**Hand-over note after the visit: edge-contact pre-aligner for 300 mm wafers**

The customer rents out wafer-handling front ends by the month. Units move between sites, meet new crews each time, and get pushed round by hand while unpowered. They want 300 pre-aligners a year. This is a premium product: clean wafers and uptime count for more than price.

What it must do:
- Take a notched 300 mm wafer (SEMI M1, 128 g), find notch and centre, and return it with the notch in any requested direction.
- Notch within 0.1°, centre known within 0.1 mm. The robot can correct each pick sideways.
- Touch only the rim, and let static charge drain.
- Be ready for the pick within 5 s of receiving a wafer, waiting for the robot aside.
- The robot has one blade. It arrives with the next wafer before it has fetched the finished one.

What it must fit:
- The robot lays wafers up to 1.5 mm off centre. Its blade is 200 mm wide and needs 10 mm free height under every wafer.
- Room: a 400 mm circle, 350 mm high, with everything moving; plugs excepted. One person lifts it: 9 kg at most.
- The tool's shelf can be drilled to our pattern and reached from below. It may be 2 mm out of level under the unit.
- Supply 24 V DC, 140 W. The tool's leads end in a 25-pin D-sub, two network plugs and a latching four-pole power plug.
- The stop button has two contacts on separate wires. If either opens, or the supply fails, all axes must stand still within 0.25 s.

Where it works: filtered air flowing down, room temperature, wiped with alcohol. No air from inside may reach the wafers. Worn wafer contacts must be changed on the shelf, with hand tools, without opening the housing.

Our side: a precision equipment maker with machining, sheet metal, clean assembly and test, and outside suppliers for castings, mouldings, extrusions, grinding, coatings, electronics, optics and motion parts.

# The design

Heights are in mm above the shelf, with the lift at its zero and the levelling screws flush.

**1. What limits the speed: friction on the rim**

A vacuum chuck would touch the back face, so the wafer rests on its rim and only friction turns it. At an assumed coefficient of 0.15 it slips at 2 × 0.15 × 9.81 / 0.15 = 19.6 rad/s². I allow a third, 6.5 rad/s². The worst notch turn, 180°, then takes 2 × √(π / 6.5) = 1.4 s.

**2. Sweep the sensor, not the wafer**

- Fixed sensor, turning wafer: a full turn takes 2 × √(2π / 6.5) = 2.0 s. With the longest lift strokes (2 × 0.76 s), the notch turn, 0.3 s for a correction and 0.4 s to turn the empty chuck clear of the blade, that is 5.6 s. Too slow.
- Sensor carried round a resting wafer: at 450°/s, with 0.1 s of ramp, the sweep takes 0.9 s. The total is 4.5 s.

So there are two turning axes on one vertical line: a chuck that turns the wafer, and a yoke round it that carries the sensor. The yoke also lifts and carries the wafer rests, so one lift serves hand-over and measuring.

**3. Two places for wafers, one above the other**

A second rest beside the first would need about 600 mm. Instead the yoke has four fingers on each of two levels, 14 apart. That leaves 14 − 0.8 = 13.2 for the blade between two wafers. Over the chuck the lower wafer has 12, once the raised pads on the arms' tips have turned out of the blade's way; over the pads it would be 9.4.

Sinking from the loading height by 18.9 leaves a lower wafer on the chuck; 32.9 does it for an upper one. The chuck's tips then turn 2 clear of both finger levels. The stops allow 32 down and 4 up.

Arms and fingers pass each other when 4° or more apart. At about one notch angle in eight they would be closer (3 × 8° in each 180°). The yoke must then lift the wafer off, let the chuck turn a little and set it down again, which adds about 1.2 s. The arms' tips also hide part of the rim from the sensor: 4 × (7 + 3) mm of 942, with a notch about 3 wide. So about one notch in 24 is found only after a second set-down and sweep, 2.1 s more.

Both cases can overrun the 5 s, with 4.5 + 1.2 + 2.1 = 7.8 s if they coincide. Question to the buyer before release: may up to one wafer in six take longer than 5 s, or must we add a faster lift and a second sensor that sees a notch lying over a pad? The model has neither yet: it still shows the present lift and a single sensor.

**4. Seats that never make the wafer slide**

Centring jaws would rub the rim. The robot can correct its pick, so the unit reports the centre and leaves the wafer where it lies. Seats slope about 3° and reach radius 152.4, enough for 2 off centre. The slope's tangent, 0.05, is well under the friction. A lip beyond only guards.

Pads and fingers are static-dissipative acetal, milled from sheet. One M2 screw holds each pad, and two M2 screws hold each finger pair, all reached from above.

**5. Nesting the axes**

- Chuck spindle, stainless 303: 6804 and 6803 bearings, 112 between centres, in an aluminium quill 31 across. The wide spacing holds the chuck steady 80 above the upper bearing.
- Yoke shaft, 303: bore 34 over the quill, on two 40 × 52 × 7 thin-section bearings.
- Column, 303: 63 across, passing the housing's collar with 1 all round. Bare stainless has no coat to flake beside wafers.

Springs preload both bearing pairs, 40 N and 100 N, so nothing is shimmed.

**6. Drives**

| Axis | Needs | Has |
|---|---|---|
| Chuck | wafer: 0.00144 kg m² × 6.5 = 0.009 N m; the chuck itself adds less | 0.2 N m, 0.6 peak |
| Yoke | 0.0129 kg m² (estimate) × 7.85 rad/s / 0.1 s = 1.0 N m | 0.45 N m, 1 peak |
| Lift | about 2.3 kg: 23 N plus friction | 2π × 0.06 × 0.33 / 0.002 = 62 N, 150 peak |

The yoke's peak leaves nothing for friction. Its ramp should grow to 0.15 s, which needs 0.7 N m and adds 0.05 s, not yet counted in section 2.

Chuck and yoke have frameless direct motors and 20-bit ring encoders: no backlash and no belt dust near the wafer. The lift is a Tr8 × 2 screw with a polymer nut, a belt and a 42 mm servo, on one miniature rail. At 33% efficiency the screw cannot be driven back, so it needs no brake.

**7. A yoke that crews can spin by hand**

A cable loop would need end stops and a turn count, and a push in transit could tear it. A closed six-way slip ring lets the yoke turn without end. The motor and encoder cables only follow the lift, in a loop of radius 28.

**8. Stopping**

Each stop contact holds its own switch, a relay or a transistor, in series in the motor supply. When either opens, the processor brakes the axes, and that channel's timer cuts power after 0.16 s regardless. If the supply fails, a 47 000 µF capacitor gives 0.5 × 0.047 × (22.9² − 13.5²) = 8 J; the windings' loss in braking has still to be set against it. At 0.75 N m the yoke then stops in 0.14 s.

Still open: stopping the chuck from 4.5 rad/s in 0.16 s takes 28 rad/s², so a wafer may slip, rub its rim and must be swept again. A top speed of 3 rad/s and a timer of 0.2 s would make it 15, under the 19.6 of section 1, for 0.1 s more per turn. Neither is in the model yet, and the friction must be measured.

**9. Housing, air and shelf**

A fan blows down through the shelf. The sinking column, less the 22 mm hub that stands in it, displaces (3117 − 380) mm² × 50 mm/s = 0.14 l/s; I estimate the fan at 1.3 l/s, so air should flow inward at every gap.

Three hollow M16 × 1 screws level the unit by up to 3. The tool's M6 screws pass up through them and lock the setting without bending the base. The shelf needs three 10 mm holes, two locating pins of 6 and a 38 mm opening under the fan. The sockets sit in a recess 14 deep.

**10. Making 300 a year**

- Investment cast in A356, then machined: yoke and end cover. Milled from solid, the yoke would start as a billet of about 348 × 119 × 75, or 8 kg, nearly all chips. Its column seat, spigot and lower finger seats are cut in one set-up.
- Milled 6061: base, top plate, upright, carriage, lift bracket, chuck, sensor head.
- Turned 6061: quill, both motor housings, hub cap.
- Turned 303: spindle, shaft, column, hub, nuts, spacers, sensor stem.
- Laser-cut sheet: side cover (rolled), connector plate, board bracket (bent), flag, bearing cap, channel cover.
- Bought: motors, encoders, bearings, rail, screw, belt, slip ring, fan, optics, capacitor, connectors. Boards are made to order.

**11. Assembly and service**

1. Fit levelling screws and fan to the base.
2. Build spindle, bearings and quill; join them to the chuck motor and screw the unit down.
3. Fit the lift drive.
4. Build upright, rail, carriage and yoke motor; lower them over the quill and fasten the lead nut.
5. Fit capacitor, controller and harness; run all axes from a bench supply.
6. Fit the top plate, then the column through its collar, then covers and connectors.
7. Fit the yoke with its optics, plug in its lead and close the channel.
8. Fit hub, chuck, cap, pads and fingers; calibrate with a reference wafer.

Once chuck, hub and yoke are off, the column lifts out upward and lays the slip ring open.

**12. Check against the brief**

| Target | Verdict |
|---|---|
| Rim contact only | met: seats slope 3°, and the wafer's sag tilts its edge by only about 0.2° |
| Charge drains | to be tested |
| Notch 0.1°, centre 0.1 mm | to be tested |
| Ready in 5 s | missed at about one notch angle in eight, up to 5.7 s with the second set-down, and when a pad hides the notch, 6.6 s or more; otherwise 4.5 s by calculation (upper level, 180° turn); question to the buyer in section 3 |
| Next wafer before the first is fetched | met: two levels |
| 1.5 mm off centre | met: 2 |
| 10 mm under each wafer | met: 12 at the least, with the chuck's pads turned aside; the 200 wide blade has 230 between them and 264 between the fingers' tips |
| 400 circle, 350 high | met: 355 over the sensor stem's screw; 313 with lift and levelling screws fully up |
| 9 kg | met by estimate: 7.2 kg |
| Shelf 2 mm out of level | met: 3 |
| 24 V, 140 W | to be tested at peak acceleration; the inlet fuse is 6.3 A |
| The tool's plugs | met for the 25-pin D-sub and two RJ45; the four-pole inlet is a Mini-Fit Jr, so the buyer must confirm the plug's make |
| Stop in 0.25 s | to be tested; the yoke calculates at 0.10 s, or 0.14 s without supply |
| No air toward the wafers | to be tested; it depends on the fan and the shelf opening |
| Contacts changed on the shelf | met: M2 screws from above |
| Wiped with alcohol | not shown for the paint on housing and yoke: a resistant one must be specified and wipe-tested |
| Premium cost level | not costed |

design.py (build123d, millimetres) builds the pieces and their assembly, and ends with product, the parts list, where each made piece names the folder of its shop programs. Its other words: bodies: what moves as one, the first standing still; joins: how the copies of a body hold; joints: a tree, each at 0 in the pose drawn; after: joints that move first; stops: copies that meet at the end of a range; couples: gears, screws, belts and cables; cables: drawn only; order: each copy with the way it comes from, and how far; show: about six seconds of the product at work; beside: lies by the product; part_of: the larger machine; in_place: wound, tied or threaded where it sits; yearly: how many are made in a year; spec: the ratings, loads, sizes and flows of such a product; drives: what moves each axis; tools: tool points with their payload; unit: two parts of one bought reducer or screw. Part 1 of 3:

FILE: design.py
"""Edge-contact pre-aligner for 300 mm wafers: a turning chuck inside a yoke that lifts and turns."""

import functools
import math

from build123d import *


# All three axes lie on z. Pieces round them have their origin on that line, at the floor.
WAFER = 300
CHUCK_YAW, YOKE_YAW = 15.5, 13.5
LIFT_DOWN, LIFT_UP, SWITCH_EARLY = 32, 4, 0.8  # to the stops; each limit switch trips before its stop
LIFT_LOAD, LIFT_SCAN = 2.5, -16.4  # 12 of room for the blade under the wafer; the chuck's tips turn 2 clear of both levels of fingers

# Housing: a right trapezoid with round corners; the faces are measured from the axis
RIGHT, LEFT, FRONT, SLANT = 104, 122, 125, 18.5
BACK = 47
R_NEAR, R_BACK, R_FAR, R_LEFT = 48, 62, 46, 55
TOP_Z, TOP_T, TOP_ROUND = 162, 4, 2
COLLAR_D, COLLAR_H, COLLAR_BORE = 84, 3, 65
GAUGE_HOLE_D, GAUGE_HOLE_R, GAUGE_HOLES_AT = 3, 37, (38, 186)  # they take a gauge when the yoke's zero is taught
WALL, SHEET, SEAM = 3, 1, 0.4  # the side cover lies flush with the inside of the end cover
FOOT_T = 3
FLOOR_Z, RIM_W, RIM_Z, TOP_RIM_Z = 8, 6, 22, 140  # the rims that the covers are screwed to
RIM_GAP_AT, RIM_GAP_Y, RIM_GAP_BACK, RIM_GAP_LEFT = -49, -48, 48, 32  # room for the recess, the yoke motor and a key
TUCK = 4  # the side cover's ends lie under the end cover
COVER_SCREW_Z = (17, 145)
NEAR_SCREW_AT, BACK_SCREW_AT = -56, 56  # on the end cover's two corners
SIDE_SCREWS_X, SIDE_SCREW_Y = (-55, 32), -35  # at the back and on the left
CEILING_Z = TOP_Z - TOP_T

# Connector recess and plate
RECESS_X, RECESS_Y, RECESS_Z, RECESS_R = 90, -55, (12, 149), 3
RECESS_FLOOR_T = 3
PLATE_Y, PLATE_Z = (-128, -72), (14, 147)
WINDOW_Y, WINDOW_Z = (-125, -75), (24, 139)
PLATE_SCREWS = [(y, z) for y in (-120, -80) for z in (19, 143)]
DSUB = {25: dict(at=(-117, 68), flange=53, screws=47.04, shell=38.4), 15: dict(at=(-99, 68), flange=39.2, screws=33.32, shell=24.7)}  # IEC 60807-3 shells B and A, 18 apart for hoods up to 17 thick
DSUB_WIDE, DSUB_SHELL_W, DSUB_SHELL_H, POST_THREAD, POST_PITCH = 12.5, 7.9, 6, 2.84, 0.635  # posts 4-40 UNC
JACKS, JACK_SIZE = [(-114, 128), (-94, 128)], (16.5, 17.3, 16.5)  # shielded RJ45, Bel SS-74301
JACK_PEG, JACK_TAB = dict(d=3.25, pitch=11.43, y=-1.85), dict(d=1.65, pitch=15.75, y=2.04)  # holes for each jack's two pegs and two shield tabs
INLET_AT, INLET_SIZE = (-82, 78), (9.6, 9.6, 12.8)  # Molex Mini-Fit Jr 5566-04A
INLET_RAMP, LATCH_ROOM = (3.4, 1.4, 3.4), (7, 5)  # the plug's latch hooks behind the ramp on top, and opens into a notch in the plate

# Column
COLUMN_D, FLANGE_D, FLANGE_Z, BEAM_Z = 63, 72, 199, 204
COLUMN_FOOT, COLUMN_BORE, COLUMN_WEB = 154, 56, 7
# Four screws draw the yoke's machined seat down on the column's turned top; the spigot only centres it, and a dowel clocks it.
YOKE_SEAT_D, YOKE_SEAT_H, LEDGE_BORE, LEDGE_T, LEDGE_PCD = 65, 0.5, 48, 11, 56
COUNTERBORE, SCREW_CAP = (6, 4.5), (6.4, 1.5)  # soft caps, pressed in flush onto the screws' heads, keep dust out
COLUMN_TOP = BEAM_Z - YOKE_SEAT_H
NOTCH_W, NOTCH_END, NOTCH_ROUND = 8, 27.4, 2.1  # in the web: it drives the slip ring and passes its lead

# Yoke: x runs along the beam toward the sensor
BEAM_T, BEAM_W, HUB_W, HUB_REACH, HUB_ROUND, HUB_BLEND = 13, 24, 75, 80, 50, 80
HEAD_IN, HEAD_OUT, HEAD_TOP, HEAD_ARC = 160, 174, 271, 20
THROAT, THROAT_BLEND = WAFER + 6, 20  # clear between the heads' tips and the fingers' roots, where the blade carries a wafer in across the beam
WING_ROOT, WING_END, WING_Z, WING_BLEND, POST_BLEND, EDGE = 233, 48, 250, 10, 8, 2
SHAFT_HOLE = 25
FINGER_AT, FINGER_TIP, FINGER_W, FINGER_T, FINGER_PITCH = 17.7, 140, 8, 7, 14
FINGER_PLAY, FINGER_SCREWS = 0.1, (165.5, 170.5)
# A SEMI M1 wafer, 300 +-0.2, may be laid 2 off centre. Its rim alone touches seats that slope 3 degrees, too little for it to slide, so it stays
# where it was measured through every hand-over. The controller reports the centre, and the robot corrects its pick by it.
OFF_CENTRE, SEAT_PLAY, LIP = 2, 0.4, 1.2  # SEAT_PLAY takes the wafer's tolerance and the play of the screws; the lip only guards
SEAT_R = WAFER / 2 + OFF_CENTRE + SEAT_PLAY
FINGER_ROOT = math.ceil(THROAT / 2 / math.cos(math.radians(FINGER_AT)) + FINGER_W / 2 * math.tan(math.radians(FINGER_AT)))
FINGER_PROFILE = [(FINGER_TIP, 2), (SEAT_R, 2.6), (SEAT_R + LIP, 3.8), (FINGER_ROOT, 3.8), (FINGER_ROOT + 0.5, FINGER_T), (HEAD_OUT - 0.2, FINGER_T)]
SENSOR_Z, SENSOR_IN, SENSOR_JAW, SENSOR_TOP = 274, 136, 286, 306
SPIGOT_H, SPIGOT_BORE = 4, 40
CHANNEL_W, CHANNEL_DEEP, CHANNEL_END, COVER_START, COVER_T, COVER_SCREWS = 14, 9, 171, 37, 2, (60, 94)  # cable way under the beam
BOSS_D, SLIT = 5.5, (9, 3)
FILTER_D, FILTER_T, FILTER_PLAY, FILTER_BOSS = 12.5, 2, 0.1, (17, 1)  # glass over the slit, sealed in flush to be wiped; it passes the emitter's 850 nm and stops room light
RECEIVER_X, RECEIVER_SIZE, RECEIVER_Z, RECEIVER_SCREWS = 134, (48, 13, 1), 211, (122, 140)
SENSOR_PINS_X, SENSOR_PLUG = 114, (7.5, 9.3, 3.5)  # under the receiver board: Molex PicoBlade 53048, 6 poles, entered from the side
BEAM_AT, EMITTER_D, EMITTER_H, EMITTER_BORE_TOP, PASSAGE_Z = 149, 12, 9, 302, 299  # the light's path and its source
STEM_AT, STEM_D, STEM_BORE, STEM_Z, STEM_DOWEL_Y = 166.5, 8, 5, (244, 284), 7.5  # hollow stem that carries the sensor head
STEM_SCREW_Z = 249
BEAM_TOP = BEAM_Z + BEAM_T
FILTER_TOP = BEAM_TOP + FILTER_BOSS[1]

# Chuck
CHUCK_TOP, CHUCK_T, TIP_Z, TAPER_X = 243, 6, 239.4, (22, 128)
ARM_AT, ARM_R, TIP_R, TIP_W, WAIST, WAIST_ROUND, CROTCH, CROTCH_ROUND, CHUCK_EDGE = 17.7, 154.5, 140.5, 7, 19.5, 260, 59, 2.2, 1
DISH_D, DISH_DEEP, CAP_T = 36, 1.3, 2.5
PAD_STEP, PAD_SCREW_R = 1, 143.5
PAD_PROFILE = [(TIP_R, 1.8), (146.3, 1.8), (147, 2.1), (SEAT_R, 2.4), (SEAT_R + LIP, 3.6), (ARM_R, 3.6)]
HUB_D, HUB_CONE = 22, (223, 232)
HUB_FOOT, HUB_PILOT, HUB_PCD, HUB_BORE, HUB_SEAT = 180, 16, 28, 10, 216
CAP_RING, GROOVE_D, GROOVE_W, GROOVE_Z = (7.5, 1.5), 7.6, 2, 235.5  # O-ring, squeezed 20%: it holds the cap, which a suction cup draws out
CHUCK_Z = CHUCK_TOP - CHUCK_T

# Chuck drive
CHUCK_MOTOR = dict(od=50, stack=14, length=22, gap_d=35, bore=26, rim=1.6)
CHUCK_STACK_Z, MOTOR_HOUSING_D, MOTOR_HOUSING_Z, MOTOR_HOUSING_PCD = 25, 64, (6, 46), 57
PORT_W, PORT_TOP = 24, 20  # openings for the readhead and the motor's leads
LOWER_BEARING, LOWER_BEARING_Z = (20, 32, 7), 47  # 6804
UPPER_BEARING, UPPER_BEARING_Z = (17, 26, 5), 160  # 6803
QUILL_D, QUILL_BORE, QUILL_FLANGE_T, QUILL_NECK = 31, 22, 6, (38, 56.5)
QUILL_RELIEF = (28, 1)  # it keeps the shoulder off the lower bearing's inner ring
CHUCK_WAVE = dict(od=25.6, bore=21.4, t=0.3, high=1.4, waves=3)  # wave washer, 3.2 high when free: it lifts the upper outer ring with 40 N, +-4 over the stack's tolerance
SPINDLE_FOOT, SPINDLE_FOOT_D, SPINDLE_TOP, SPINDLE_TOP_D, SPINDLE_DOWEL_R = 10, 12, 210, 15, 5.2
RING_H, CHUCK_RING_D, YOKE_RING_D, RING_GAP = 8, 36, 54, 0.8  # optical encoder rings
READHEAD, READHEAD_SCREW = (22, 22, 11), (17.5, 7)
SPINDLE_NUT, YOKE_NUT = dict(m=17, d=28, h=8, nose=19.8), dict(m=39, d=52, h=6, nose=48)
NUT_PITCH, NOSE_H, SPANNER_HOLE = 1, 1.5, (2.5, 3)

# Yoke drive
YOKE_MOTOR = dict(od=70, stack=10, length=20, gap_d=51, bore=40, rim=2)
YOKE_STACK_Z, CAN_D, CAN_TOP, CAN_PCD = 120, 83, 147, 76.5
THIN_BEARING, THIN_BEARING_Z, THIN_SHOULDER = (40, 52, 7), (104, 139), (43.5, 49)
# The upper bearing carries the yoke on a solid shoulder. The lower outer ring slides, and a wave spring presses it down with 100 N, +-25 over the stack's tolerance of 0.22.
YOKE_WAVE, WAVE_SEAT_BORE = dict(od=51.6, bore=47.6, t=0.5, high=1.5, waves=5), 47  # 2.4 high when free
SHAFT_BORE, SHAFT_HEAD, SHAFT_COLLAR, SHAFT_PCD, SHAFT_TOP = 34, 46, (49, 148.6), 40, 157  # the column is piloted on its head
SLIP_RING = dict(top=153, pilot=64, pcd=75, rotor=56, lug=4, lug_r=25.2, lead_at=-35)  # it lets the yoke turn without end
SHELF_Z, SHELF_TOP, PILOT_H, BUSH_AT, BUSH_D = THIN_BEARING_Z[0], 112, 2, (30.5, 0), 6
SHAFT_FOOT = SHELF_Z - RING_H - YOKE_NUT["h"]

# Lift
RAIL_X, RAIL_W, RAIL_H, RAIL_Z, RAIL_L, RAIL_PITCH = -68, 15, 10, 105, 102, 40  # miniature rail 15
BLOCK_Z, BLOCK_H, BLOCK_HOLES = 130, 16, (20, 25)
UPRIGHT_X, UPRIGHT_Y, UPRIGHT_SCREWS_Y, UPRIGHT_DOWELS_Y = (-79, -67), (-30, 36), (-20, 26), (-8, 14)
LUG_T, LUG_W, LUG_SCREWS_Y, LUG_SCREW_Z = 8, 32, (-10, 10), 148  # by which the top plate is screwed to the upright
LEG_T, LEG_Y, LEG_TOP, EAR_R = 8.5, (-17, 26.5), 146, 13
STOP_Y, STOP_D, STOP_L = -24, 12, 14
SWITCH_Y, VANE_Z, VANE_TIP, FLAG_SCREWS_Z, SWITCH_SCREWS = 27, (128, 134), -61, (125, 137), (6.5, 4)
SCREW_AT, LEAD, SCREW_TOP, NUT_PCD, NUT_BARREL, NUT_FLANGE = (-52, -42), 2, 124, 16, 10.2, (22, 3.5)  # Tr8 x 2
BELT_AT, BELT_TEETH, PULLEY_TEETH, BELT_PITCH, PULLEY_TOP = -45, 79, 20, 2, 34.5  # GT2
TABLE_Z, TABLE_TOP, SCREW_BEARING, SCREW_BEARING_Z, TABLE_BOSS_D, CAP_PCD = 38, 43, (6, 19, 6), 40, 34, 27  # 626
TABLE_POSTS, TABLE_W, TABLE_END = [(24, -16), (24, 16), (88, 0)], 44, 94
TENSION = (-5, 1)  # the motor slides in until the belt passes the flanges, and out to tension it
SERVO_SIDE, SERVO_L, SERVO_HOLES, SERVO_PILOT, SERVO_SHAFT = 42, 60, 31, 22, (5, 24)  # NEMA 17 face
SHELF_RIGHT, SHELF_FRONT = 38, SCREW_AT[1] - EAR_R
LEG_X = RAIL_X + BLOCK_H
BELT_C = (BELT_TEETH - PULLEY_TEETH) * BELT_PITCH / 2
TABLE_BOSS_TOP = SCREW_BEARING_Z + 2 * SCREW_BEARING[2]

# Base. It stands on three hollow levelling screws, M16 x 1, round the axis and the centre of mass. They are turned from below, through holes of 10
# in the host's shelf; the host's M6 screws then pass up through them into the bosses, and lock the setting without bending the base.
LEVELLERS, HOST_PINS = [(-98, 0), (48, 12), (45, -110)], [(-96, -25), (40, -85)]
LEVELLER = dict(m=16, pitch=1, length=8, key=8, tapped=10, drilled=12, boss=24, blend=7)  # 0 to 3 of lift
# The fan blows down through the host's shelf, some 1.3 l/s against the 0.14 that the sinking column displaces: at collar, hub and seams air only ever flows in.
FAN_AT, VENT_D, VENT_PCD, VENTS = (-80, -60), 8, 29, 9
FAN_S, FAN_T, FAN_P, FAN_HOLE, FAN_BORE, FAN_HUB, FAN_ARM = 40, 10, 32, 3.5, 37.4, 21, 2
EARTH_AT = (68, -102)  # the paint is masked under the lug

# Boards
BOARD_T, BOARD_R = 1.6, 2
CONTROLLER_AT, CONTROLLER_SIZE, CONTROLLER_HOLES = (60, -25, 81), 110, 100
BRACKET_X, BRACKET_T, BRACKET_FOOT, BRACKET_FOOT_Y, BRACKET_SCREWS = 66, 2, 86, (-62, 6), [(80, -52), (80, -4)]
BRACKET_ROUND, STANDOFF_D, STANDOFF_L = 3, 4.2, 8
PANEL_AT, PANEL_SIZE, PANEL_POSTS = (RECESS_X + SHEET - STANDOFF_L - BOARD_T, -100, 81.5), (48, 112), [(-100, 108), (-100, 32)]
POWER_PLUGS = dict(chuck=(38, -15), lift=(38, 10), yoke=(38, 35))  # on the controller, in its own x and y
SIGNAL_PLUGS = dict(chuck=(49, -15.5), lift=(49, 0), yoke=(49, 18.5), sensor=(49, 37), limits=(-36, -42))
SUPPLY_PLUG_AT, HOST_PLUG_AT, FAN_PLUG_AT = (38, -39), (49, -34.5), (33, -51)
BRIDGE_X, BRIDGE = 3, (11, 15.9, 3.6)  # each motor's bridge lies beside its plug, its slug upward
PANEL_PLUGS = dict(supply=(11, -46), store=(-14, -47), host=(10.5, 24))  # on the back of the connector board
POWER_PLUG, STORE_PLUG, POWER_PITCH, POWER_HOLE = (8.5, 11.8, 16.5), (8.5, 7.9, 16.5), 3.96, 1.7  # JST VH, 3 and 2 poles
SUPPLY_PLUG = (8.5, 15.8, 16.5)  # JST VH, 4 poles at both ends of the supply lead, unlike the motors' plugs
HOST_PLUG, SIGNAL_PLUG, FAN_PLUG = (4.5, 21.9, 8), (4.5, 13.9, 8), (4.5, 5.9, 8)  # JST PH, 10, 6 and 2 poles at 2
PINS_OFF_CENTRE = 0.55  # in both series, toward the latch

# The store, a capacitor on the back of the upright, powers the stop when the supply fails
STORE_D, STORE_L, STORE_Y, STORE_Z, STORE_TAGS = 35, 80, -3, 45, (10, 6)  # its tags' pitch and length
STORE_CLIP, STORE_CLIPS_Z = dict(d=STORE_D, t=1.5, w=12, reach=25, m=5), (62, 108)

# The carriage's three cables roll side by side in an upright loop, 8 diameters of the thickest in radius, between a clip on the carriage and one on a post
CLIP_D, CLIP_T, CLIP_W, CLIP_REACH = 6.4, 1.2, 9, 10
LOOP_R, LOOP_Z, POST_Z, PILLAR_L, POST_EAR = 28, 123, 96, 40, 7
CLIP_H = CLIP_T + CLIP_D / 2
LOOP_X, LOOP_Y = CONTROLLER_AT[0] - PILLAR_L - CLIP_H, SHELF_FRONT - CLIP_H - LOOP_R
POST_Y = LOOP_Y - LOOP_R + CLIP_REACH

CORD_D, HOOD, HOODS_AT = 6.5, (35, 38, 15), [(-168, -211, 143), (152, -80, 38)]  # x, y and heading of each plug's face

PILOT_PLAY, RING_GRIP, SHAFT_GRIP, GLUE_PLAY = 0.1, 0.01, 0.01, 0.03  # of a spigot, a housing on a bearing (M7), a shaft in one (k5), and a bonded shaft
BREAK = 0.3  # chamfer on milled edges that a hand meets
RING_SLIDE = 0.01  # of a housing on the bearing that a spring moves (H7)
UP, DOWN = (Align.CENTER, Align.CENTER, Align.MIN), (Align.CENTER, Align.CENTER, Align.MAX)
PITCH = {2: 0.4, 2.5: 0.45, 3: 0.5, 4: 0.7, 5: 0.8, 6: 1}
CLEAR = {2: 2.4, 2.5: 2.9, 3: 3.4, 4: 4.5, 5: 5.5, 6: 6.6}


def polar(r, angle, z=0, about=(0, 0)):
    return (about[0] + r * math.cos(math.radians(angle)), about[1] + r * math.sin(math.radians(angle)), z)


def facing(at, way):
    """A place on a face whose outward normal is way."""
    return Location(Plane(origin=at, z_dir=way))


def above(points, z):
    return [Location((p[0], p[1], z)) for p in points]


def below(points, z):
    return [facing((p[0], p[1], z), (0, 0, -1)) for p in points]


def circle_of(pcd, count=4, start=45, about=(0, 0)):
    return [polar(pcd / 2, start + 360 * k / count, 0, about) for k in range(count)]


def span(xs, ys, mode=Mode.ADD):
    """A rectangle between two x and two y."""
    with Locations((sum(xs) / 2, sum(ys) / 2)):
        return Rectangle(abs(xs[1] - xs[0]), abs(ys[1] - ys[0]), mode=mode)


def bore(d, depth):
    Cylinder(d / 2, depth, align=DOWN, mode=Mode.SUBTRACT)


def tapped(m, depth):
    """A blind thread, with three pitches of tap drill under it."""
    bore(m, depth)
    bore(m - PITCH[m], depth + 3 * PITCH[m])


def countersunk(m, depth):
    """Clearance and seat for an ISO 10642 screw."""
    bore(CLEAR[m], depth)
    Cone(CLEAR[m] / 2, 1.12 * m, 1.12 * m - CLEAR[m] / 2, align=DOWN, mode=Mode.SUBTRACT)


def steps(*lengths, lead=0.4):
    """The (r, z) corners of a stepped diameter from (d, z0, z1) lengths, rising in z, with lead-in chamfers at its ends and steps."""
    corners = [(d / 2, z) for d, z0, z1 in lengths for z in (z0, z1)]
    points = []
    for k, (r, z) in enumerate(corners):
        other = corners[k + (1 if k % 2 else -1)][0] if 0 < k < len(corners) - 1 else r - math.copysign(9, lead)
        size = math.copysign(min(abs(lead), abs(r - other) / 2), lead)
        if 0 < (r - other) * math.copysign(1, lead) < 0.45:  # a small step is a taper
            points.append((r, z - 1 if k % 2 else z + 1))
        elif (r - other) * lead > 0:
            points += [(r, z - abs(size)), (r - size, z)] if k % 2 else [(r - size, z), (r, z + abs(size))]
        else:
            points.append((r, z))
    return points


def bores(*lengths):
    return steps(*lengths, lead=-0.3)


def turned(outside, inside=None):
    """The half section of a turned piece."""
    inside = inside or [(0, outside[0][1]), (0, outside[-1][1])]
    with BuildSketch(Plane.XZ) as section:
        Polygon(*outside, *inside[::-1], align=None)
    return section.sketch


# Housing

def corner_centre(x, r):
    """Centre of a corner of radius r that is tangent to the slanted front."""
    return (x, -(FRONT - r + x * math.sin(math.radians(SLANT))) / math.cos(math.radians(SLANT)))


NEAR_C, LEFT_C = corner_centre(RIGHT - R_NEAR, R_NEAR), corner_centre(R_LEFT - LEFT, R_LEFT)
BACK_C, FAR_C = (RIGHT - R_BACK, BACK - R_BACK), (R_FAR - LEFT, BACK - R_FAR)
CORNERS = [(NEAR_C, R_NEAR, -90 - SLANT, 0), (BACK_C, R_BACK, 0, 90), (FAR_C, R_FAR, 90, 180), (LEFT_C, R_LEFT, 180, 270 - SLANT)]
COVER_Z = (FOOT_T + SEAM, CEILING_Z - SEAM)
TUCKS = [(NEAR_C[0], NEAR_C[1] - R_NEAR, 1), (BACK_C[0], BACK, -1)]  # x and y of each seam, and the way inward


def end_screws(z, inset=0):
    return [facing(polar(r - inset, a, z, c), polar(1, a)) for c, r, a in ((NEAR_C, R_NEAR, NEAR_SCREW_AT), (BACK_C, R_BACK, BACK_SCREW_AT))]


def side_screws(z, inset):
    return [*[facing((x, BACK - inset, z), (0, 1, 0)) for x in SIDE_SCREWS_X], facing((inset - LEFT, SIDE_SCREW_Y, z), (-1, 0, 0))]


def plan(inset=0):
    """The housing's outline, moved inward."""
    with BuildSketch() as outline:
        with BuildLine():
            arcs = [CenterArc(centre, r - inset, start, end - start) for centre, r, start, end in CORNERS]
            for a, b in zip(arcs, arcs[1:] + arcs[:1]):
                Line(a @ 1, b @ 0)
        make_face()
    return outline.sketch


def rim(top=False):
    with BuildSketch() as ring:
        add(plan(WALL))
        add(plan(WALL + RIM_W), mode=Mode.SUBTRACT)
        Polygon(NEAR_C, polar(2 * R_NEAR, RIM_GAP_AT, 0, NEAR_C)[:2], (RIGHT + 20, RIM_GAP_Y), (NEAR_C[0], RIM_GAP_Y), align=None, mode=Mode.SUBTRACT)
        if top:
            span((-RIM_GAP_BACK / 2, RIM_GAP_BACK / 2), (0, BACK), Mode.SUBTRACT)
            span((-LEFT, 0), (-RIM_GAP_LEFT / 2, RIM_GAP_LEFT / 2), Mode.SUBTRACT)
    return ring.sketch


def end_side():
    """All that lies on the end cover's side of the two seams."""
    with BuildSketch() as side:
        span((NEAR_C[0], 2 * RIGHT), (-2 * FRONT, BACK_C[1]))
        span((BACK_C[0], 2 * RIGHT), (BACK_C[1], 2 * BACK))
    return side.sketch


DRIVE = Location((*SCREW_AT, 0), (0, 0, BELT_AT))  # x runs from the lead screw to the lift motor
POSTS_AT = [tuple((DRIVE * Location((*p, 0))).position)[:2] for p in TABLE_POSTS]
UPRIGHT_MID = sum(UPRIGHT_X) / 2
UPRIGHT_SCREWS, UPRIGHT_DOWELS = ([(UPRIGHT_MID, y) for y in ys] for ys in (UPRIGHT_SCREWS_Y, UPRIGHT_DOWELS_Y))
LUG_SCREW_PLACES = [facing((UPRIGHT_X[0] - LUG_T, y, LUG_SCREW_Z), (-1, 0, 0)) for y in LUG_SCREWS_Y]
PLATE_SCREW_PLACES = [facing((RECESS_X, y, z), (1, 0, 0)) for y, z in PLATE_SCREWS]
FAN_SCREWS, VENT_HOLES = circle_of(FAN_P * math.sqrt(2), about=FAN_AT), circle_of(VENT_PCD, VENTS, 0, FAN_AT)


def readhead_screws(ring_d):
    return [(side * READHEAD_SCREW[1], -ring_d / 2 - RING_GAP - READHEAD_SCREW[0]) for side in (-1, 1)]


def make_base():
    with BuildPart() as base:
        extrude(plan(), FOOT_T)
        chamfer(base.edges().group_by(Axis.Z)[0] + base.edges().group_by(Axis.Z)[-1], BREAK)
        extrude(plan(WALL), FLOOR_Z)
        with BuildSketch() as raised:
            (x, y), r = LEVELLERS[0], LEVELLER["boss"] / 2  # this boss runs into the rim
            span((WALL + RIM_W / 2 - LEFT, x), (y - r, y + r))
            add(rim())
            fillet(raised.vertices().filter_by(lambda v: v.X < x - 1 and abs(abs(v.Y - y) - r) < 0.01), LEVELLER["blend"])
            with Locations(*LEVELLERS):
                Circle(r)
        extrude(amount=RIM_Z)
        with Locations(*below(LEVELLERS, 0)):
            bore(LEVELLER["m"], LEVELLER["tapped"])
            bore(LEVELLER["m"] - LEVELLER["pitch"], LEVELLER["drilled"])
            bore(6, RIM_Z)  # tapped through
        with Locations((0, 0, FLOOR_Z)):
            bore(MOTOR_HOUSING_D + PILOT_PLAY, FLOOR_Z - MOTOR_HOUSING_Z[0])
        for m, points in ((3, circle_of(MOTOR_HOUSING_PCD)), (5, UPRIGHT_SCREWS)):
            with Locations(*below(points, 0)):
                countersunk(m, FLOOR_Z)
        for m, points in ((3, readhead_screws(CHUCK_RING_D) + FAN_SCREWS), (4, [*POSTS_AT, *BRACKET_SCREWS, EARTH_AT])):
            with Locations(*above(points, FLOOR_Z)):
                bore(m, FLOOR_Z)  # tapped through
        for d, points in ((4, UPRIGHT_DOWELS), (6, HOST_PINS)):
            with Locations(*above(points, FLOOR_Z)):
                bore(d, FLOOR_Z)  # reamed
        with Locations(*above(VENT_HOLES, FLOOR_Z)):
            bore(VENT_D, FLOOR_Z)
        with Locations(*end_screws(COVER_SCREW_Z[0], WALL), *side_screws(COVER_SCREW_Z[0], WALL)):
            bore(3, RIM_W + 0.5)  # tapped through
    return base.part


def make_top_plate():
    with BuildPart() as top:
        extrude(Plane.XY.offset(CEILING_Z) * plan(), TOP_T)
        chamfer(top.edges().group_by(Axis.Z)[0], BREAK)
        fillet(top.edges().group_by(Axis.Z)[-1], TOP_ROUND)
        with Locations((0, 0, TOP_Z)):
            Cylinder(COLLAR_D / 2, COLLAR_H, align=UP)
        fillet(top.edges().group_by(Axis.Z)[-1], TOP_ROUND)
        with BuildSketch(Plane.XY.offset(TOP_RIM_Z)):
            add(rim(top=True))
            span((UPRIGHT_X[0] - LUG_T, UPRIGHT_X[0]), (-LUG_W / 2, LUG_W / 2))
        extrude(amount=CEILING_Z - TOP_RIM_Z)
        with Locations((0, 0, TOP_Z + COLLAR_H)):
            bore(COLLAR_BORE, COLLAR_H + TOP_T)
        chamfer(top.edges(Select.LAST).group_by(Axis.Z)[-1], BREAK)
        with Locations(*[polar(GAUGE_HOLE_R, a, TOP_Z + COLLAR_H) for a in GAUGE_HOLES_AT]):
            bore(GAUGE_HOLE_D, TOP_T)
        with Locations(*LUG_SCREW_PLACES):
            bore(CLEAR[4], LUG_T)
        with Locations(*end_screws(COVER_SCREW_Z[1], WALL), *side_screws(COVER_SCREW_Z[1], WALL)):
            bore(3, RIM_W + 0.5)  # tapped through
    return top.part


def recess(x, grow=0):
    """The connector recess from x outward, grown at its sides; it runs out in the near corner."""
    with BuildPart() as room:
        with BuildSketch(Plane.YZ.offset(x)) as mouth:
            span((-2 * FRONT, RECESS_Y + grow), (RECESS_Z[0] - grow, RECESS_Z[1] + grow))
            fillet(mouth.vertices(), RECESS_R + grow)
        extrude(amount=RIGHT)
        fillet(room.edges().group_by(Axis.X)[0], 1.5)
    return room.part


def end_cover_rebates():
    """For the side cover's ends."""
    with BuildSketch() as rebates:
        for x, y, inward in TUCKS:
            span((x - 1, x + TUCK + 2 * SEAM), (y + inward * (WALL - SHEET - SEAM / 2), y + inward * 2 * WALL))
    return rebates.sketch


@functools.cache
def end_cover_casting():
    back = recess(RECESS_X - RECESS_FLOOR_T, WALL)
    with BuildPart() as room:
        walls = extrude(plan(WALL), TOP_Z).faces()
        add(back, mode=Mode.SUBTRACT)
        on_wall = lambda edge: min(wall.distance_to(edge @ 0.5) for wall in walls) < 0.01
        fillet(room.edges().filter_by(lambda edge: back.distance_to(edge @ 0.5) < 0.01 and on_wall(edge)), 1)
    with BuildPart() as cover:
        with BuildSketch(Plane.XY.offset(COVER_Z[0])):
            add(plan())
            add(end_side(), mode=Mode.INTERSECT)
        extrude(amount=COVER_Z[1] - COVER_Z[0])
        add(room.part, mode=Mode.SUBTRACT)
        add(recess(RECESS_X), mode=Mode.SUBTRACT)
        extrude(end_cover_rebates(), TOP_Z, mode=Mode.SUBTRACT)
        with BuildSketch(Plane.YZ.offset(RECESS_X)) as window:
            span(WINDOW_Y, WINDOW_Z)
            fillet(window.vertices(), RECESS_R)
        extrude(amount=-RECESS_FLOOR_T, mode=Mode.SUBTRACT)
    return cover.part


def make_end_cover():
    with BuildPart() as cover:
        add(end_cover_casting())
        with Locations(*[place for z in COVER_SCREW_Z for place in end_screws(z)]):
            countersunk(3, WALL + 0.5)
        with Locations(*PLATE_SCREW_PLACES):
            bore(3, RECESS_FLOOR_T)  # tapped through
    return cover.part


def make_side_cover():
    with BuildPart() as cover:
        with BuildSketch(Plane.XY.offset(COVER_Z[0])):
            add(plan(WALL - SHEET))
            add(plan(WALL), mode=Mode.SUBTRACT)
            add(end_side(), mode=Mode.SUBTRACT)
            for x, y, inward in TUCKS:
                span((x, x + TUCK), (y + inward * (WALL - SHEET), y + inward * WALL))
        extrude(amount=COVER_Z[1] - COVER_Z[0])
        with Locations(*[place for z in COVER_SCREW_Z for place in side_screws(z, WALL - SHEET)]):
            bore(CLEAR[3], SHEET)
    return cover.part


def d_shape(length, width):
    """A D-sub's shell, lying along y, its flanks at 10 degrees."""
    lean = width * math.tan(math.radians(10))
    with BuildSketch() as shell:
        Polygon((-width / 2, -length / 2), (width / 2, lean - length / 2), (width / 2, length / 2 - lean), (-width / 2, length / 2), align=None)
        fillet(shell.vertices(), width * 0.28)
    return shell.sketch


JACK_POSTS = [(s["at"][0], s["at"][1] + side * s["screws"] / 2) for s in DSUB.values() for side in (-1, 1)]
ON_PLATE = Plane.YZ.offset(RECESS_X).location  # x and y of the plate are the housing's y and z


def make_connector_plate():
    with BuildPart() as plate:
        with BuildSketch() as blank:
            span(PLATE_Y, PLATE_Z)
            fillet(blank.vertices(), 2)
            for shell in DSUB.values():
                with Locations(shell["at"]):
                    add(d_shape(shell["shell"] + 1.4, DSUB_SHELL_W + 1.4), mode=Mode.SUBTRACT)
            for points, size in ((JACKS, JACK_SIZE), ([INLET_AT], INLET_SIZE)):
                with Locations(*points):
                    RectangleRounded(size[0] + 0.8, size[1] + 0.8, 0.5, mode=Mode.SUBTRACT)
            with Locations((INLET_AT[0], INLET_AT[1] + INLET_SIZE[1] / 2)):
                RectangleRounded(LATCH_ROOM[0], 2 * LATCH_ROOM[1], 0.5, mode=Mode.SUBTRACT)
            for points, d in ((PLATE_SCREWS, CLEAR[3]), (JACK_POSTS, 3.1), (PANEL_POSTS, STANDOFF_D)):
                with Locations(*points):
                    Circle(d / 2, mode=Mode.SUBTRACT)
        extrude(amount=SHEET)
    return plate.part


# Yoke

FINGER_ANGLES = (FINGER_AT, 180 - FINGER_AT, 180 + FINGER_AT, -FINGER_AT)
FINGER_SCREW_POINTS = [polar(r, a) for a in FINGER_ANGLES for r in FINGER_SCREWS]
COLUMN_SCREWS, COLUMN_DOWEL, SPIGOT_FOOT = circle_of(LEDGE_PCD), (-LEDGE_PCD / 2, 0), COLUMN_TOP - SPIGOT_H
STEM_SCREW = facing((HEAD_OUT, 0, STEM_SCREW_Z), (1, 0, 0))
CHANNEL_ROOF = BEAM_Z + CHANNEL_DEEP
STOCK = 0.5  # left on the casting where it is machined


def head_plan():
    """Both heads from above."""
    with BuildSketch() as heads:
        Circle(HEAD_OUT)
        Circle(HEAD_IN, mode=Mode.SUBTRACT)
        Polygon((0, 0), polar(3 * HEAD_OUT, -HEAD_ARC)[:2], polar(3 * HEAD_OUT, HEAD_ARC)[:2], align=None, mode=Mode.INTERSECT)
        Rectangle(THROAT, 2 * HEAD_OUT, mode=Mode.SUBTRACT)
        fillet(heads.vertices().filter_by(lambda v: math.hypot(v.X, v.Y) > HEAD_IN + 0.1 and abs(v.Y) > 1), EDGE + 0.3)
        fillet(heads.vertices().filter_by(lambda v: math.hypot(v.X, v.Y) < HEAD_IN + 0.1 and abs(v.Y) > 1), THROAT_BLEND)
        mirror(about=Plane.YZ)
    return heads.sketch


@functools.cache
def yoke_casting():
    with BuildPart() as beam:
        with BuildSketch(Plane.XY.offset(BEAM_Z)) as outline:
            half = [(-HEAD_OUT - 9, -BEAM_W / 2), (-HUB_REACH, -BEAM_W / 2), (0, -HUB_W / 2), (HUB_REACH, -BEAM_W / 2), (HEAD_OUT + 9, -BEAM_W / 2)]
            Polygon(*half, *[(-x, -y) for x, y in half], align=None)
            fillet(outline.vertices().filter_by(lambda v: abs(v.X) < 1), HUB_ROUND)
            fillet(outline.vertices().filter_by(lambda v: abs(abs(v.X) - HUB_REACH) < 0.1), HUB_BLEND)
            Circle(HEAD_OUT, mode=Mode.INTERSECT)
        extrude(amount=BEAM_T)
        fillet(beam.edges().group_by(Axis.Z)[0] + beam.edges().group_by(Axis.Z)[-1], EDGE)
    with BuildPart() as heads:
        extrude(Plane.XY.offset(BEAM_Z + BEAM_T / 2) * head_plan(), HEAD_TOP - BEAM_Z - BEAM_T / 2)
        fillet(heads.edges().group_by(Axis.Z)[-1], EDGE)
        with BuildSketch(Plane.YZ) as under:  # each head stands on a post, like a T
            Polygon((BEAM_W / 2, BEAM_Z), (HEAD_OUT, BEAM_Z), (HEAD_OUT, WING_Z), (WING_END, WING_Z), (BEAM_W / 2, WING_ROOT), align=None)
            fillet(under.vertices().filter_by(lambda v: v.Y > BEAM_Z and v.X < HEAD_OUT), WING_BLEND)
            mirror(about=Plane.YZ)
        extrude(amount=HEAD_OUT + 1, both=True, mode=Mode.SUBTRACT)
    with BuildPart() as blends:
        with BuildSketch(Plane.XZ):
            span((HEAD_IN - POST_BLEND, HEAD_IN + 1), (BEAM_TOP - 1, BEAM_TOP + POST_BLEND))
            with Locations((HEAD_IN - POST_BLEND, BEAM_TOP + POST_BLEND)):
                Circle(POST_BLEND, mode=Mode.SUBTRACT)
        revolve(axis=Axis.Z)
        Box(3 * HEAD_OUT, BEAM_W - 2 * EDGE - 0.4, 3 * HEAD_TOP, mode=Mode.INTERSECT)
        with Locations((BEAM_AT, 0, FILTER_TOP)):  # the window's boss rises out of the blend
            Cylinder(FILTER_BOSS[0] / 2, FILTER_BOSS[1] + 1, align=DOWN)
    with BuildPart() as seat:  # for the sensor head
        flare = SENSOR_Z - HEAD_TOP
        with BuildSketch(Plane.YZ):
            span((-BEAM_W / 2 - flare, BEAM_W / 2 + flare), (HEAD_TOP - 2 * EDGE, SENSOR_Z + STOCK))
            with Locations(*[(side * (BEAM_W / 2 + flare), SENSOR_Z + flare) for side in (-1, 1)]):
                RectangleRounded(2 * flare + 0.2, 4 * flare - 0.2, flare, mode=Mode.SUBTRACT)
        extrude(amount=HEAD_OUT + 1)
        extrude(head_plan(), SENSOR_TOP, mode=Mode.INTERSECT)
    with BuildPart() as channel:
        with BuildSketch(Plane.XY.offset(CHANNEL_ROOF)) as way:
            span((0, CHANNEL_END), (-CHANNEL_W / 2, CHANNEL_W / 2))
            Circle(SPIGOT_BORE / 2)
            fillet(way.vertices().filter_by(lambda v: abs(v.Y) > 1), 3)
        extrude(amount=SPIGOT_FOOT - CHANNEL_ROOF)
        fillet(channel.edges().group_by(Axis.Z)[-1], 1)
    with BuildPart() as yoke:
        add([beam.part, heads.part, blends.part, seat.part])
        with Locations((0, 0, BEAM_Z)):
            Cylinder(YOKE_SEAT_D / 2, YOKE_SEAT_H + STOCK, align=DOWN)
            Cylinder(LEDGE_BORE / 2 + STOCK, BEAM_Z - SPIGOT_FOOT, align=DOWN)
        fillet(yoke.edges(Select.LAST).filter_by(GeomType.CIRCLE).sort_by(Axis.Z)[-1], 1)
        add(channel.part, mode=Mode.SUBTRACT)
        for xs, z in ((COVER_SCREWS, BEAM_Z + COVER_T), (RECEIVER_SCREWS, RECEIVER_Z)):
            with Locations(*[(x, 0, z) for x in xs]):
                Cylinder(BOSS_D / 2, CHANNEL_ROOF - z, align=UP)
        with BuildSketch(Plane.XY.offset(CHANNEL_ROOF)):
            Circle(SHAFT_HOLE / 2)
            with Locations((BEAM_AT, 0)):
                SlotOverall(*SLIT)
        extrude(amount=BEAM_T + POST_BLEND, mode=Mode.SUBTRACT)
    return yoke.part


def make_yoke():
    with BuildPart() as yoke:
        add(yoke_casting())
        with BuildSketch(Plane.XY.offset(COLUMN_TOP)):  # seat and spigot
            Circle(FLANGE_D / 2)
            Circle((LEDGE_BORE - PILOT_PLAY) / 2, mode=Mode.SUBTRACT)
        extrude(amount=-SPIGOT_H, mode=Mode.SUBTRACT)
        with Locations(*above(COLUMN_SCREWS, BEAM_TOP)):
            bore(*COUNTERBORE)
            bore(CLEAR[3], BEAM_TOP - COLUMN_TOP)
        with Locations(*below([COLUMN_DOWEL], COLUMN_TOP)):
            bore(3, 5)  # reamed
        with Locations((BEAM_AT, 0, FILTER_TOP)):
            bore(FILTER_D + FILTER_PLAY, FILTER_T)
        with Locations((STEM_AT, 0, SENSOR_Z)):
            Box(BEAM_W, 2 * BEAM_W, 2 * STOCK, align=UP, mode=Mode.SUBTRACT)
            bore(STEM_D, SENSOR_Z - STEM_Z[0] + 2)
        with Locations(*below([(STEM_AT, 0)], CHANNEL_ROOF)):
            bore(STEM_BORE, STEM_Z[0] - CHANNEL_ROOF)
        with Locations((STEM_AT, STEM_DOWEL_Y, SENSOR_Z)):
            bore(3, 6)
        with Locations(STEM_SCREW):
            bore(3, HEAD_OUT - STEM_AT)  # tapped through
        for z, way in ((WING_Z + FINGER_T, DOWN), (WING_Z + FINGER_PITCH, UP)):  # seats of the fingers
            with Locations(*[Location(polar((HEAD_IN + HEAD_OUT) / 2, a, z), (0, 0, a)) for a in FINGER_ANGLES]):
                Box(HEAD_OUT - HEAD_IN + 4, FINGER_W + FINGER_PLAY, FINGER_T + 2, align=way, mode=Mode.SUBTRACT)
        with Locations(*above(FINGER_SCREW_POINTS, HEAD_TOP)):
            bore(CLEAR[2], HEAD_TOP - WING_Z)
        for xs, z, depth in ((COVER_SCREWS, BEAM_Z + COVER_T, 5), (RECEIVER_SCREWS, RECEIVER_Z, 3.6)):
            with Locations(*below([(x, 0) for x in xs], z)):
                tapped(2, depth)
    return yoke.part


def support(profile, width):
    """A wafer support along x from its top line; its underside lies on z = 0."""
    with BuildPart() as block:
        with BuildSketch(Plane.XZ):
            Polygon((profile[0][0], 0), (profile[-1][0], 0), *profile[::-1], align=None)
        extrude(amount=width / 2, both=True)
    return block.part


def finger():
    with BuildPart() as blank:
        add(support(FINGER_PROFILE, FINGER_W))
        fillet(blank.edges().filter_by(Axis.Z).group_by(Axis.X)[0], 3)
    return blank.part


def make_upper_finger():
    with BuildPart() as upper:
        add(finger())
        with Locations(*[(x, 0, FINGER_T) for x in FINGER_SCREWS]):
            countersunk(2, FINGER_T)
    return upper.part


def make_lower_finger():
    with BuildPart() as lower:
        add(finger())
        with Locations(*[(x, 0, FINGER_T) for x in FINGER_SCREWS]):
            bore(2, FINGER_T)  # tapped through
    return lower.part


SENSOR_POST, SENSOR_OUT, JAW_ROUND, EMITTER_AT = HEAD_IN - 0.4, HEAD_OUT - 0.3, 1, BEAM_AT - 0.5
PASSAGE = facing((SENSOR_OUT, 0, PASSAGE_Z), (1, 0, 0))
SENSOR_OUTLINE = [(SENSOR_POST, SENSOR_Z), (SENSOR_OUT, SENSOR_Z), (SENSOR_OUT, SENSOR_TOP), (SENSOR_IN, SENSOR_TOP), (SENSOR_IN, SENSOR_JAW), (SENSOR_POST, SENSOR_JAW)]


def make_sensor_head():
    with BuildPart() as head:
        with BuildSketch(Plane.XZ) as side:
            Polygon(*SENSOR_OUTLINE, align=None)
            fillet(side.vertices().filter_by(lambda v: v.X < SENSOR_POST - 1 and v.Y < SENSOR_TOP), JAW_ROUND)
        extrude(amount=BEAM_W / 2, both=True)
        fillet(head.edges().group_by(Axis.Z)[-1], EDGE)
        with Locations(*below([(EMITTER_AT, 0)], SENSOR_JAW)):
            bore(EMITTER_D + 0.05, EMITTER_BORE_TOP - SENSOR_JAW)
        with Locations(*below([(STEM_AT, 0)], SENSOR_Z)):
            bore(STEM_D, STEM_Z[1] - SENSOR_Z + 1.5)
            bore(STEM_BORE, PASSAGE_Z + 2 - SENSOR_Z)
        with Locations(*below([(STEM_AT, STEM_DOWEL_Y)], SENSOR_Z)):
            bore(3, 6)
        with Locations(PASSAGE):
            bore(6, 5)  # tapped for the plug
            bore(STEM_BORE, SENSOR_OUT - BEAM_AT)
    return head.part


STEM_OUTSIDE = steps((STEM_D - GLUE_PLAY, *STEM_Z))
STEM_INSIDE = [(STEM_BORE / 2, z) for z in STEM_Z]


def make_sensor_stem():
    with BuildPart() as stem:
        revolve(turned(STEM_OUTSIDE, STEM_INSIDE), Axis.Z)
    return stem.part


def make_channel_cover():
    with BuildPart() as cover:
        with BuildSketch() as blank:
            span((COVER_START, CHANNEL_END - SEAM), (SEAM - CHANNEL_W / 2, CHANNEL_W / 2 - SEAM))
            fillet(blank.vertices(), 3)
        extrude(amount=COVER_T)
        with Locations(*below([(x, 0) for x in COVER_SCREWS], 0)):
            countersunk(2, COVER_T)
    return cover.part


WEB_TOP, LEDGE_Z = COLUMN_FOOT + COLUMN_WEB, COLUMN_TOP - LEDGE_T
COLUMN_OUTSIDE = steps((COLUMN_D, COLUMN_FOOT, FLANGE_Z), (FLANGE_D, FLANGE_Z, COLUMN_TOP), lead=0.6)
COLUMN_INSIDE = bores((SHAFT_HEAD, COLUMN_FOOT, SHAFT_TOP), (SHAFT_BORE, SHAFT_TOP, WEB_TOP), (LEDGE_BORE, WEB_TOP, COLUMN_TOP))
SHAFT_SCREWS = circle_of(SHAFT_PCD)


def make_column():
    """It comes off its shaft from above, and lays the slip ring open."""
    with BuildPart() as column:
        revolve(turned(COLUMN_OUTSIDE, COLUMN_INSIDE), Axis.Z)
        with Locations((0, 0, LEDGE_Z)):
            bore(COLUMN_BORE, LEDGE_Z - WEB_TOP)
        with Locations(*above(COLUMN_SCREWS, COLUMN_TOP)):
            tapped(3, 7.8)
        with Locations((*COLUMN_DOWEL, COLUMN_TOP)):
            bore(3, 5)  # reamed
        with Locations(*above(SHAFT_SCREWS, WEB_TOP)):
            bore(CLEAR[3], COLUMN_WEB)
        with BuildSketch(Plane.XY.offset(COLUMN_FOOT)) as notch:
            span((0, NOTCH_END), (-NOTCH_W / 2, NOTCH_W / 2))
            fillet(notch.vertices(), NOTCH_ROUND)
        extrude(amount=COLUMN_WEB, mode=Mode.SUBTRACT)
    return column.part


# Chuck

ARM_ANGLES = (ARM_AT, 180 - ARM_AT, 180 + ARM_AT, -ARM_AT)
PAD_Z, CAP_Z = CHUCK_TOP - PAD_STEP, CHUCK_TOP - CAP_T
HUB_SCREWS, HUB_DOWEL = circle_of(HUB_PCD), (HUB_PCD / 2, 0)


def chuck_plan():
    on_arm = lambda r, side: polar(side * TIP_W / 2, ARM_AT + 90, 0, polar(r, ARM_AT))[:2]
    quarter = [(CROTCH, 0), on_arm(TIP_R - 3, -1), on_arm(ARM_R, -1), on_arm(ARM_R, 1), on_arm(TIP_R - 3, 1), (0, WAIST)]
    half = quarter + [(-x, y) for x, y in quarter[-2:0:-1]]
    with BuildSketch() as star:
        Polygon(*half, *[(-x, -y) for x, y in half], align=None)
        fillet(star.vertices().filter_by(lambda v: abs(v.X) < 0.1), WAIST_ROUND)
        fillet(star.vertices().filter_by(lambda v: abs(v.Y) < 0.1), CROTCH_ROUND)
    return star.sketch


def make_chuck():
    with BuildPart() as chuck:
        extrude(Plane.XY.offset(CHUCK_Z) * chuck_plan(), CHUCK_T)
        fillet(chuck.edges().group_by(Axis.Z)[-1], CHUCK_EDGE)
        with BuildSketch(Plane.XZ):  # the arms thin toward their tips
            Polygon((TAPER_X[0], CHUCK_Z), (ARM_R + 1, CHUCK_Z), (ARM_R + 1, TIP_Z), (TAPER_X[1], TIP_Z), align=None)
            mirror(about=Plane.YZ)
        extrude(amount=ARM_R, both=True, mode=Mode.SUBTRACT)
        underside = [edge for face in chuck.faces() if face.normal_at().Z < -0.9 for edge in face.edges()]
        chamfer([edge for edge in underside if underside.count(edge) == 1], BREAK)
        with Locations(*[Location(polar(TIP_R, a, PAD_Z), (0, 0, a)) for a in ARM_ANGLES]):
            Box(2 * (ARM_R - TIP_R), 2 * TIP_W, 2 * PAD_STEP, align=(Align.MIN, Align.CENTER, Align.MIN), mode=Mode.SUBTRACT)
        with Locations(*[polar(PAD_SCREW_R, a, PAD_Z) for a in ARM_ANGLES]):
            bore(2, CHUCK_T)  # tapped through
        with Locations((0, 0, CHUCK_TOP)):
            bore(DISH_D + 0.2, CAP_T)
            bore(HUB_PILOT, CHUCK_T)
        with Locations(*above(HUB_SCREWS, CAP_Z)):
            countersunk(3, CHUCK_T)
        with Locations((*HUB_DOWEL, CAP_Z)):
            bore(3, CHUCK_T)
    return chuck.part


def make_chuck_pad():
    with BuildPart() as pad:
        add(support(PAD_PROFILE, TIP_W))
        with Locations((PAD_SCREW_R, 0, PAD_PROFILE[0][1])):
            countersunk(2, CHUCK_T)
    return pad.part


CAP_PLUG_Z = CAP_Z - 7
CAP_OUTSIDE = steps((HUB_BORE - PILOT_PLAY, CAP_PLUG_Z, CAP_Z), (DISH_D, CAP_Z, CHUCK_TOP), lead=0.3)
DISH = [(0, CHUCK_TOP - DISH_DEEP), (DISH_D / 2 - 4, CHUCK_TOP - DISH_DEEP), (DISH_D / 2 - 1, CHUCK_TOP)]


def make_hub_cap():
    with BuildPart() as cap:
        revolve(turned(CAP_OUTSIDE, [(0, CAP_PLUG_Z), *DISH]), Axis.Z)
        with Locations((0, 0, GROOVE_Z)):
            add(tube(GROOVE_D, HUB_BORE, GROOVE_W), mode=Mode.SUBTRACT)
    return cap.part


HUB_TOP = CAP_Z - 0.5
HUB_OUTSIDE = [(HUB_D / 2 - 0.5, HUB_FOOT), (HUB_D / 2, HUB_FOOT + 0.5), (HUB_D / 2, HUB_CONE[0]), (DISH_D / 2, HUB_CONE[1]), *steps((DISH_D, HUB_CONE[1], CHUCK_Z), (HUB_PILOT - 0.02, CHUCK_Z, HUB_TOP))[2:]]

HUB_INSIDE = [*bores((SPINDLE_TOP_D, HUB_FOOT, SPINDLE_TOP))[:2], (SPINDLE_TOP_D / 2, SPINDLE_TOP), (CLEAR[5] / 2, SPINDLE_TOP), (CLEAR[5] / 2, HUB_SEAT), (HUB_BORE / 2, HUB_SEAT), *steps((HUB_BORE, HUB_SEAT, HUB_TOP), lead=-0.6)[2:]]


def make_chuck_hub():
    with BuildPart() as hub:
        revolve(turned(HUB_OUTSIDE, HUB_INSIDE), Axis.Z)
        with Locations(*above(HUB_SCREWS, CHUCK_Z)):
            tapped(3, 5.3)
        with Locations((*HUB_DOWEL, CHUCK_Z)):
            bore(3, 5)
        with Locations(*below([(SPINDLE_DOWEL_R, 0)], SPINDLE_TOP)):
            bore(2.1, 3.5)
    return hub.part


# Chuck drive: a frameless motor under a quill that reaches up inside the column

BOND = 0.05  # bond line round a stator
CHUCK_ROTOR_Z = (CHUCK_STACK_Z - 2, CHUCK_STACK_Z + CHUCK_MOTOR["stack"] + 2)
MOTOR_HOUSING_OUTSIDE = steps((MOTOR_HOUSING_D, *MOTOR_HOUSING_Z))
MOTOR_HOUSING_INSIDE = bores((CHUCK_MOTOR["od"] - 2, MOTOR_HOUSING_Z[0], CHUCK_STACK_Z), (CHUCK_MOTOR["od"] + BOND, CHUCK_STACK_Z, MOTOR_HOUSING_Z[1]))
MOTOR_HOUSING_SCREWS = circle_of(MOTOR_HOUSING_PCD)


def make_chuck_motor_housing():
    with BuildPart() as housing:
        revolve(turned(MOTOR_HOUSING_OUTSIDE, MOTOR_HOUSING_INSIDE), Axis.Z)
        with BuildSketch():
            span((0, MOTOR_HOUSING_D), (-PORT_W / 2, PORT_W / 2))
            span((-PORT_W / 2, PORT_W / 2), (-MOTOR_HOUSING_D, 0))
        extrude(amount=PORT_TOP, mode=Mode.SUBTRACT)
        with Locations(*above(MOTOR_HOUSING_SCREWS, MOTOR_HOUSING_Z[1]), *below(MOTOR_HOUSING_SCREWS, MOTOR_HOUSING_Z[0])):
            tapped(3, 8)
    return housing.part


LOWER_BEARING_TOP = LOWER_BEARING_Z + LOWER_BEARING[2]
QUILL_Z = (MOTOR_HOUSING_Z[1] - PILOT_H, UPPER_BEARING_Z + UPPER_BEARING[2])
RELIEF_TOP, WAVE_Z = LOWER_BEARING_TOP + QUILL_RELIEF[1], UPPER_BEARING_Z - CHUCK_WAVE["high"]
QUILL_FLANGE_TOP = MOTOR_HOUSING_Z[1] + QUILL_FLANGE_T
QUILL_OUTSIDE = steps((CHUCK_MOTOR["od"] + 0.02, QUILL_Z[0], MOTOR_HOUSING_Z[1]), (MOTOR_HOUSING_D, MOTOR_HOUSING_Z[1], QUILL_FLANGE_TOP), (QUILL_NECK[0], QUILL_FLANGE_TOP, QUILL_NECK[1]), (QUILL_D, QUILL_NECK[1], QUILL_Z[1]))
QUILL_INSIDE = bores((LOWER_BEARING[1] - RING_GRIP, QUILL_Z[0], LOWER_BEARING_TOP), (QUILL_RELIEF[0], LOWER_BEARING_TOP, RELIEF_TOP), (QUILL_BORE, RELIEF_TOP, WAVE_Z), (UPPER_BEARING[1] + RING_SLIDE, WAVE_Z, QUILL_Z[1]))


def make_quill():
    with BuildPart() as quill:
        revolve(turned(QUILL_OUTSIDE, QUILL_INSIDE), Axis.Z)
        with Locations(*above(MOTOR_HOUSING_SCREWS, QUILL_FLANGE_TOP)):
            bore(CLEAR[3], QUILL_FLANGE_T)
    return quill.part


SPINDLE_THREAD = (QUILL_Z[1] + 1.5, QUILL_Z[1] + SPINDLE_NUT["h"] + 1)  # M17 x 1; its lock nut clamps the upper inner ring on its shoulder
SPINDLE_COLLAR = CHUCK_ROTOR_Z[1] + 2.5
SPINDLE_OUTSIDE = steps(
    (SPINDLE_FOOT_D - GLUE_PLAY, SPINDLE_FOOT, SPINDLE_FOOT + RING_H),
    (CHUCK_MOTOR["bore"] - GLUE_PLAY, SPINDLE_FOOT + RING_H, CHUCK_ROTOR_Z[1]),
    (CHUCK_MOTOR["bore"] + 3, CHUCK_ROTOR_Z[1], SPINDLE_COLLAR),
    (LOWER_BEARING[0] + 3.5, SPINDLE_COLLAR, LOWER_BEARING_Z),
    (LOWER_BEARING[0] + SHAFT_GRIP, LOWER_BEARING_Z, LOWER_BEARING_TOP + 2),
    (LOWER_BEARING[0] - 0.4, LOWER_BEARING_TOP + 2, UPPER_BEARING_Z),
    (UPPER_BEARING[0], UPPER_BEARING_Z, SPINDLE_THREAD[1]),
    (SPINDLE_TOP_D - 0.02, SPINDLE_THREAD[1], SPINDLE_TOP),
)
SPINDLE_TAP_DEEP = 12


def make_spindle():
    with BuildPart() as spindle:
        revolve(turned(SPINDLE_OUTSIDE), Axis.Z)
        with Locations((0, 0, SPINDLE_TOP)):
            tapped(5, SPINDLE_TAP_DEEP)
        with Locations((SPINDLE_DOWEL_R, 0, SPINDLE_TOP)):
            bore(2, 5)
    return spindle.part


def nut_outside(d, h, nose, **_):
    return steps((nose, 0, NOSE_H), (d, NOSE_H, h))


def nut_inside(m, h, **_):
    return [(m / 2 + 0.4, 0), (m / 2 + 0.1, 0.3), (m / 2 + 0.1, NOSE_H - 0.1), (m / 2, NOSE_H), (m / 2, h - 0.3), (m / 2 + 0.3, h)]


def spanner_holes(m, d, h, **_):
    return above(circle_of((m + d) / 2, 2, 90), h)


def ring_nut(size):
    """For a pin spanner; its nose bears on z = 0."""
    with BuildPart() as nut:
        revolve(turned(nut_outside(**size), nut_inside(**size)), Axis.Z)
        with Locations(*spanner_holes(**size)):
            bore(*SPANNER_HOLE)
    return nut.part


NUT_LOCK = facing((SPINDLE_NUT["d"] / 2, 0, (NOSE_H + SPINDLE_NUT["h"]) / 2), (1, 0, 0))  # its set screw locks it


def make_spindle_nut():
    with BuildPart() as nut:
        add(ring_nut(SPINDLE_NUT))
        with Locations(NUT_LOCK):
            bore(3, (SPINDLE_NUT["d"] - SPINDLE_NUT["m"]) / 2 + 0.5)  # tapped through
    return nut.part


def make_column_nut():
    return ring_nut(YOKE_NUT)


# Yoke drive: the column stands on the hollow shaft of a second frameless motor, which rides on the carriage

YOKE_ROTOR_Z = (YOKE_STACK_Z - 2, YOKE_STACK_Z + YOKE_MOTOR["stack"] + 2)
CAN_ROOF, THIN_BEARING_TOP = THIN_BEARING_Z[1] - 2.5, THIN_BEARING_Z[1] + THIN_BEARING[2]
CAN_OUTSIDE = steps((CAN_D, SHELF_TOP, CAN_TOP))
CAN_INSIDE = bores(
    (YOKE_MOTOR["od"] + BOND, SHELF_TOP, YOKE_STACK_Z + YOKE_MOTOR["stack"]),
    (YOKE_MOTOR["od"] - 2, YOKE_STACK_Z + YOKE_MOTOR["stack"], CAN_ROOF),
    (THIN_SHOULDER[1], CAN_ROOF, THIN_BEARING_Z[1]),
    (THIN_BEARING[1] - RING_GRIP, THIN_BEARING_Z[1], THIN_BEARING_TOP),
    (SLIP_RING["pilot"], THIN_BEARING_TOP, CAN_TOP),
)
CAN_SCREWS, SLIP_RING_SCREWS = circle_of(CAN_PCD), circle_of(SLIP_RING["pcd"], 3, 30)


def make_yoke_motor_housing():
    with BuildPart() as housing:
        revolve(turned(CAN_OUTSIDE, CAN_INSIDE), Axis.Z)
        with Locations(*below(CAN_SCREWS, SHELF_TOP)):
            tapped(3, 10)
        with Locations(*above(SLIP_RING_SCREWS, CAN_TOP)):
            tapped(3, 7)
    return housing.part


SHAFT_D = THIN_BEARING[0] - 0.02
# M39 x 1: the bearings pass over it. Its nut clamps rings, spacers and rotor with 3 kN, which holds 18 N m against the motor's 1; nothing is bonded, so the shaft draws out.
SHAFT_THREAD = (SHAFT_FOOT, SHELF_Z - RING_H + 0.5)
SEAT_FOOT = SHAFT_THREAD[1] + 1.5
SHAFT_OUTSIDE = steps(
    (YOKE_NUT["m"], SHAFT_FOOT, SEAT_FOOT),
    (SHAFT_D, SEAT_FOOT, THIN_BEARING_TOP),
    (THIN_SHOULDER[0], THIN_BEARING_TOP, CAN_TOP),
    (SHAFT_COLLAR[0], CAN_TOP, SHAFT_COLLAR[1]),
    (SHAFT_HEAD - 0.02, SHAFT_COLLAR[1], SHAFT_TOP),
    lead=0.5,
)
SHAFT_INSIDE = bores((SHAFT_BORE, SHAFT_FOOT, SHAFT_TOP))


def make_yoke_shaft():
    with BuildPart() as shaft:
        revolve(turned(SHAFT_OUTSIDE, SHAFT_INSIDE), Axis.Z)
        with Locations(*above(SHAFT_SCREWS, SHAFT_TOP)):
            tapped(3, 6.8)
    return shaft.part


SPACER_Z = (SHELF_Z + THIN_BEARING[2], YOKE_ROTOR_Z[1])
SPACER_L, WAVE_SEAT_Z = THIN_BEARING_Z[1] - YOKE_ROTOR_Z[1], SPACER_Z[0] + YOKE_WAVE["high"]
SPACER_OUTSIDE, SPACER_INSIDE = steps((THIN_SHOULDER[0], 0, SPACER_L), lead=0.3), bores((THIN_BEARING[0] + 0.1, 0, SPACER_L))


def make_rotor_spacer():
    with BuildPart() as spacer:
        revolve(turned(SPACER_OUTSIDE, SPACER_INSIDE), Axis.Z)
    return spacer.part
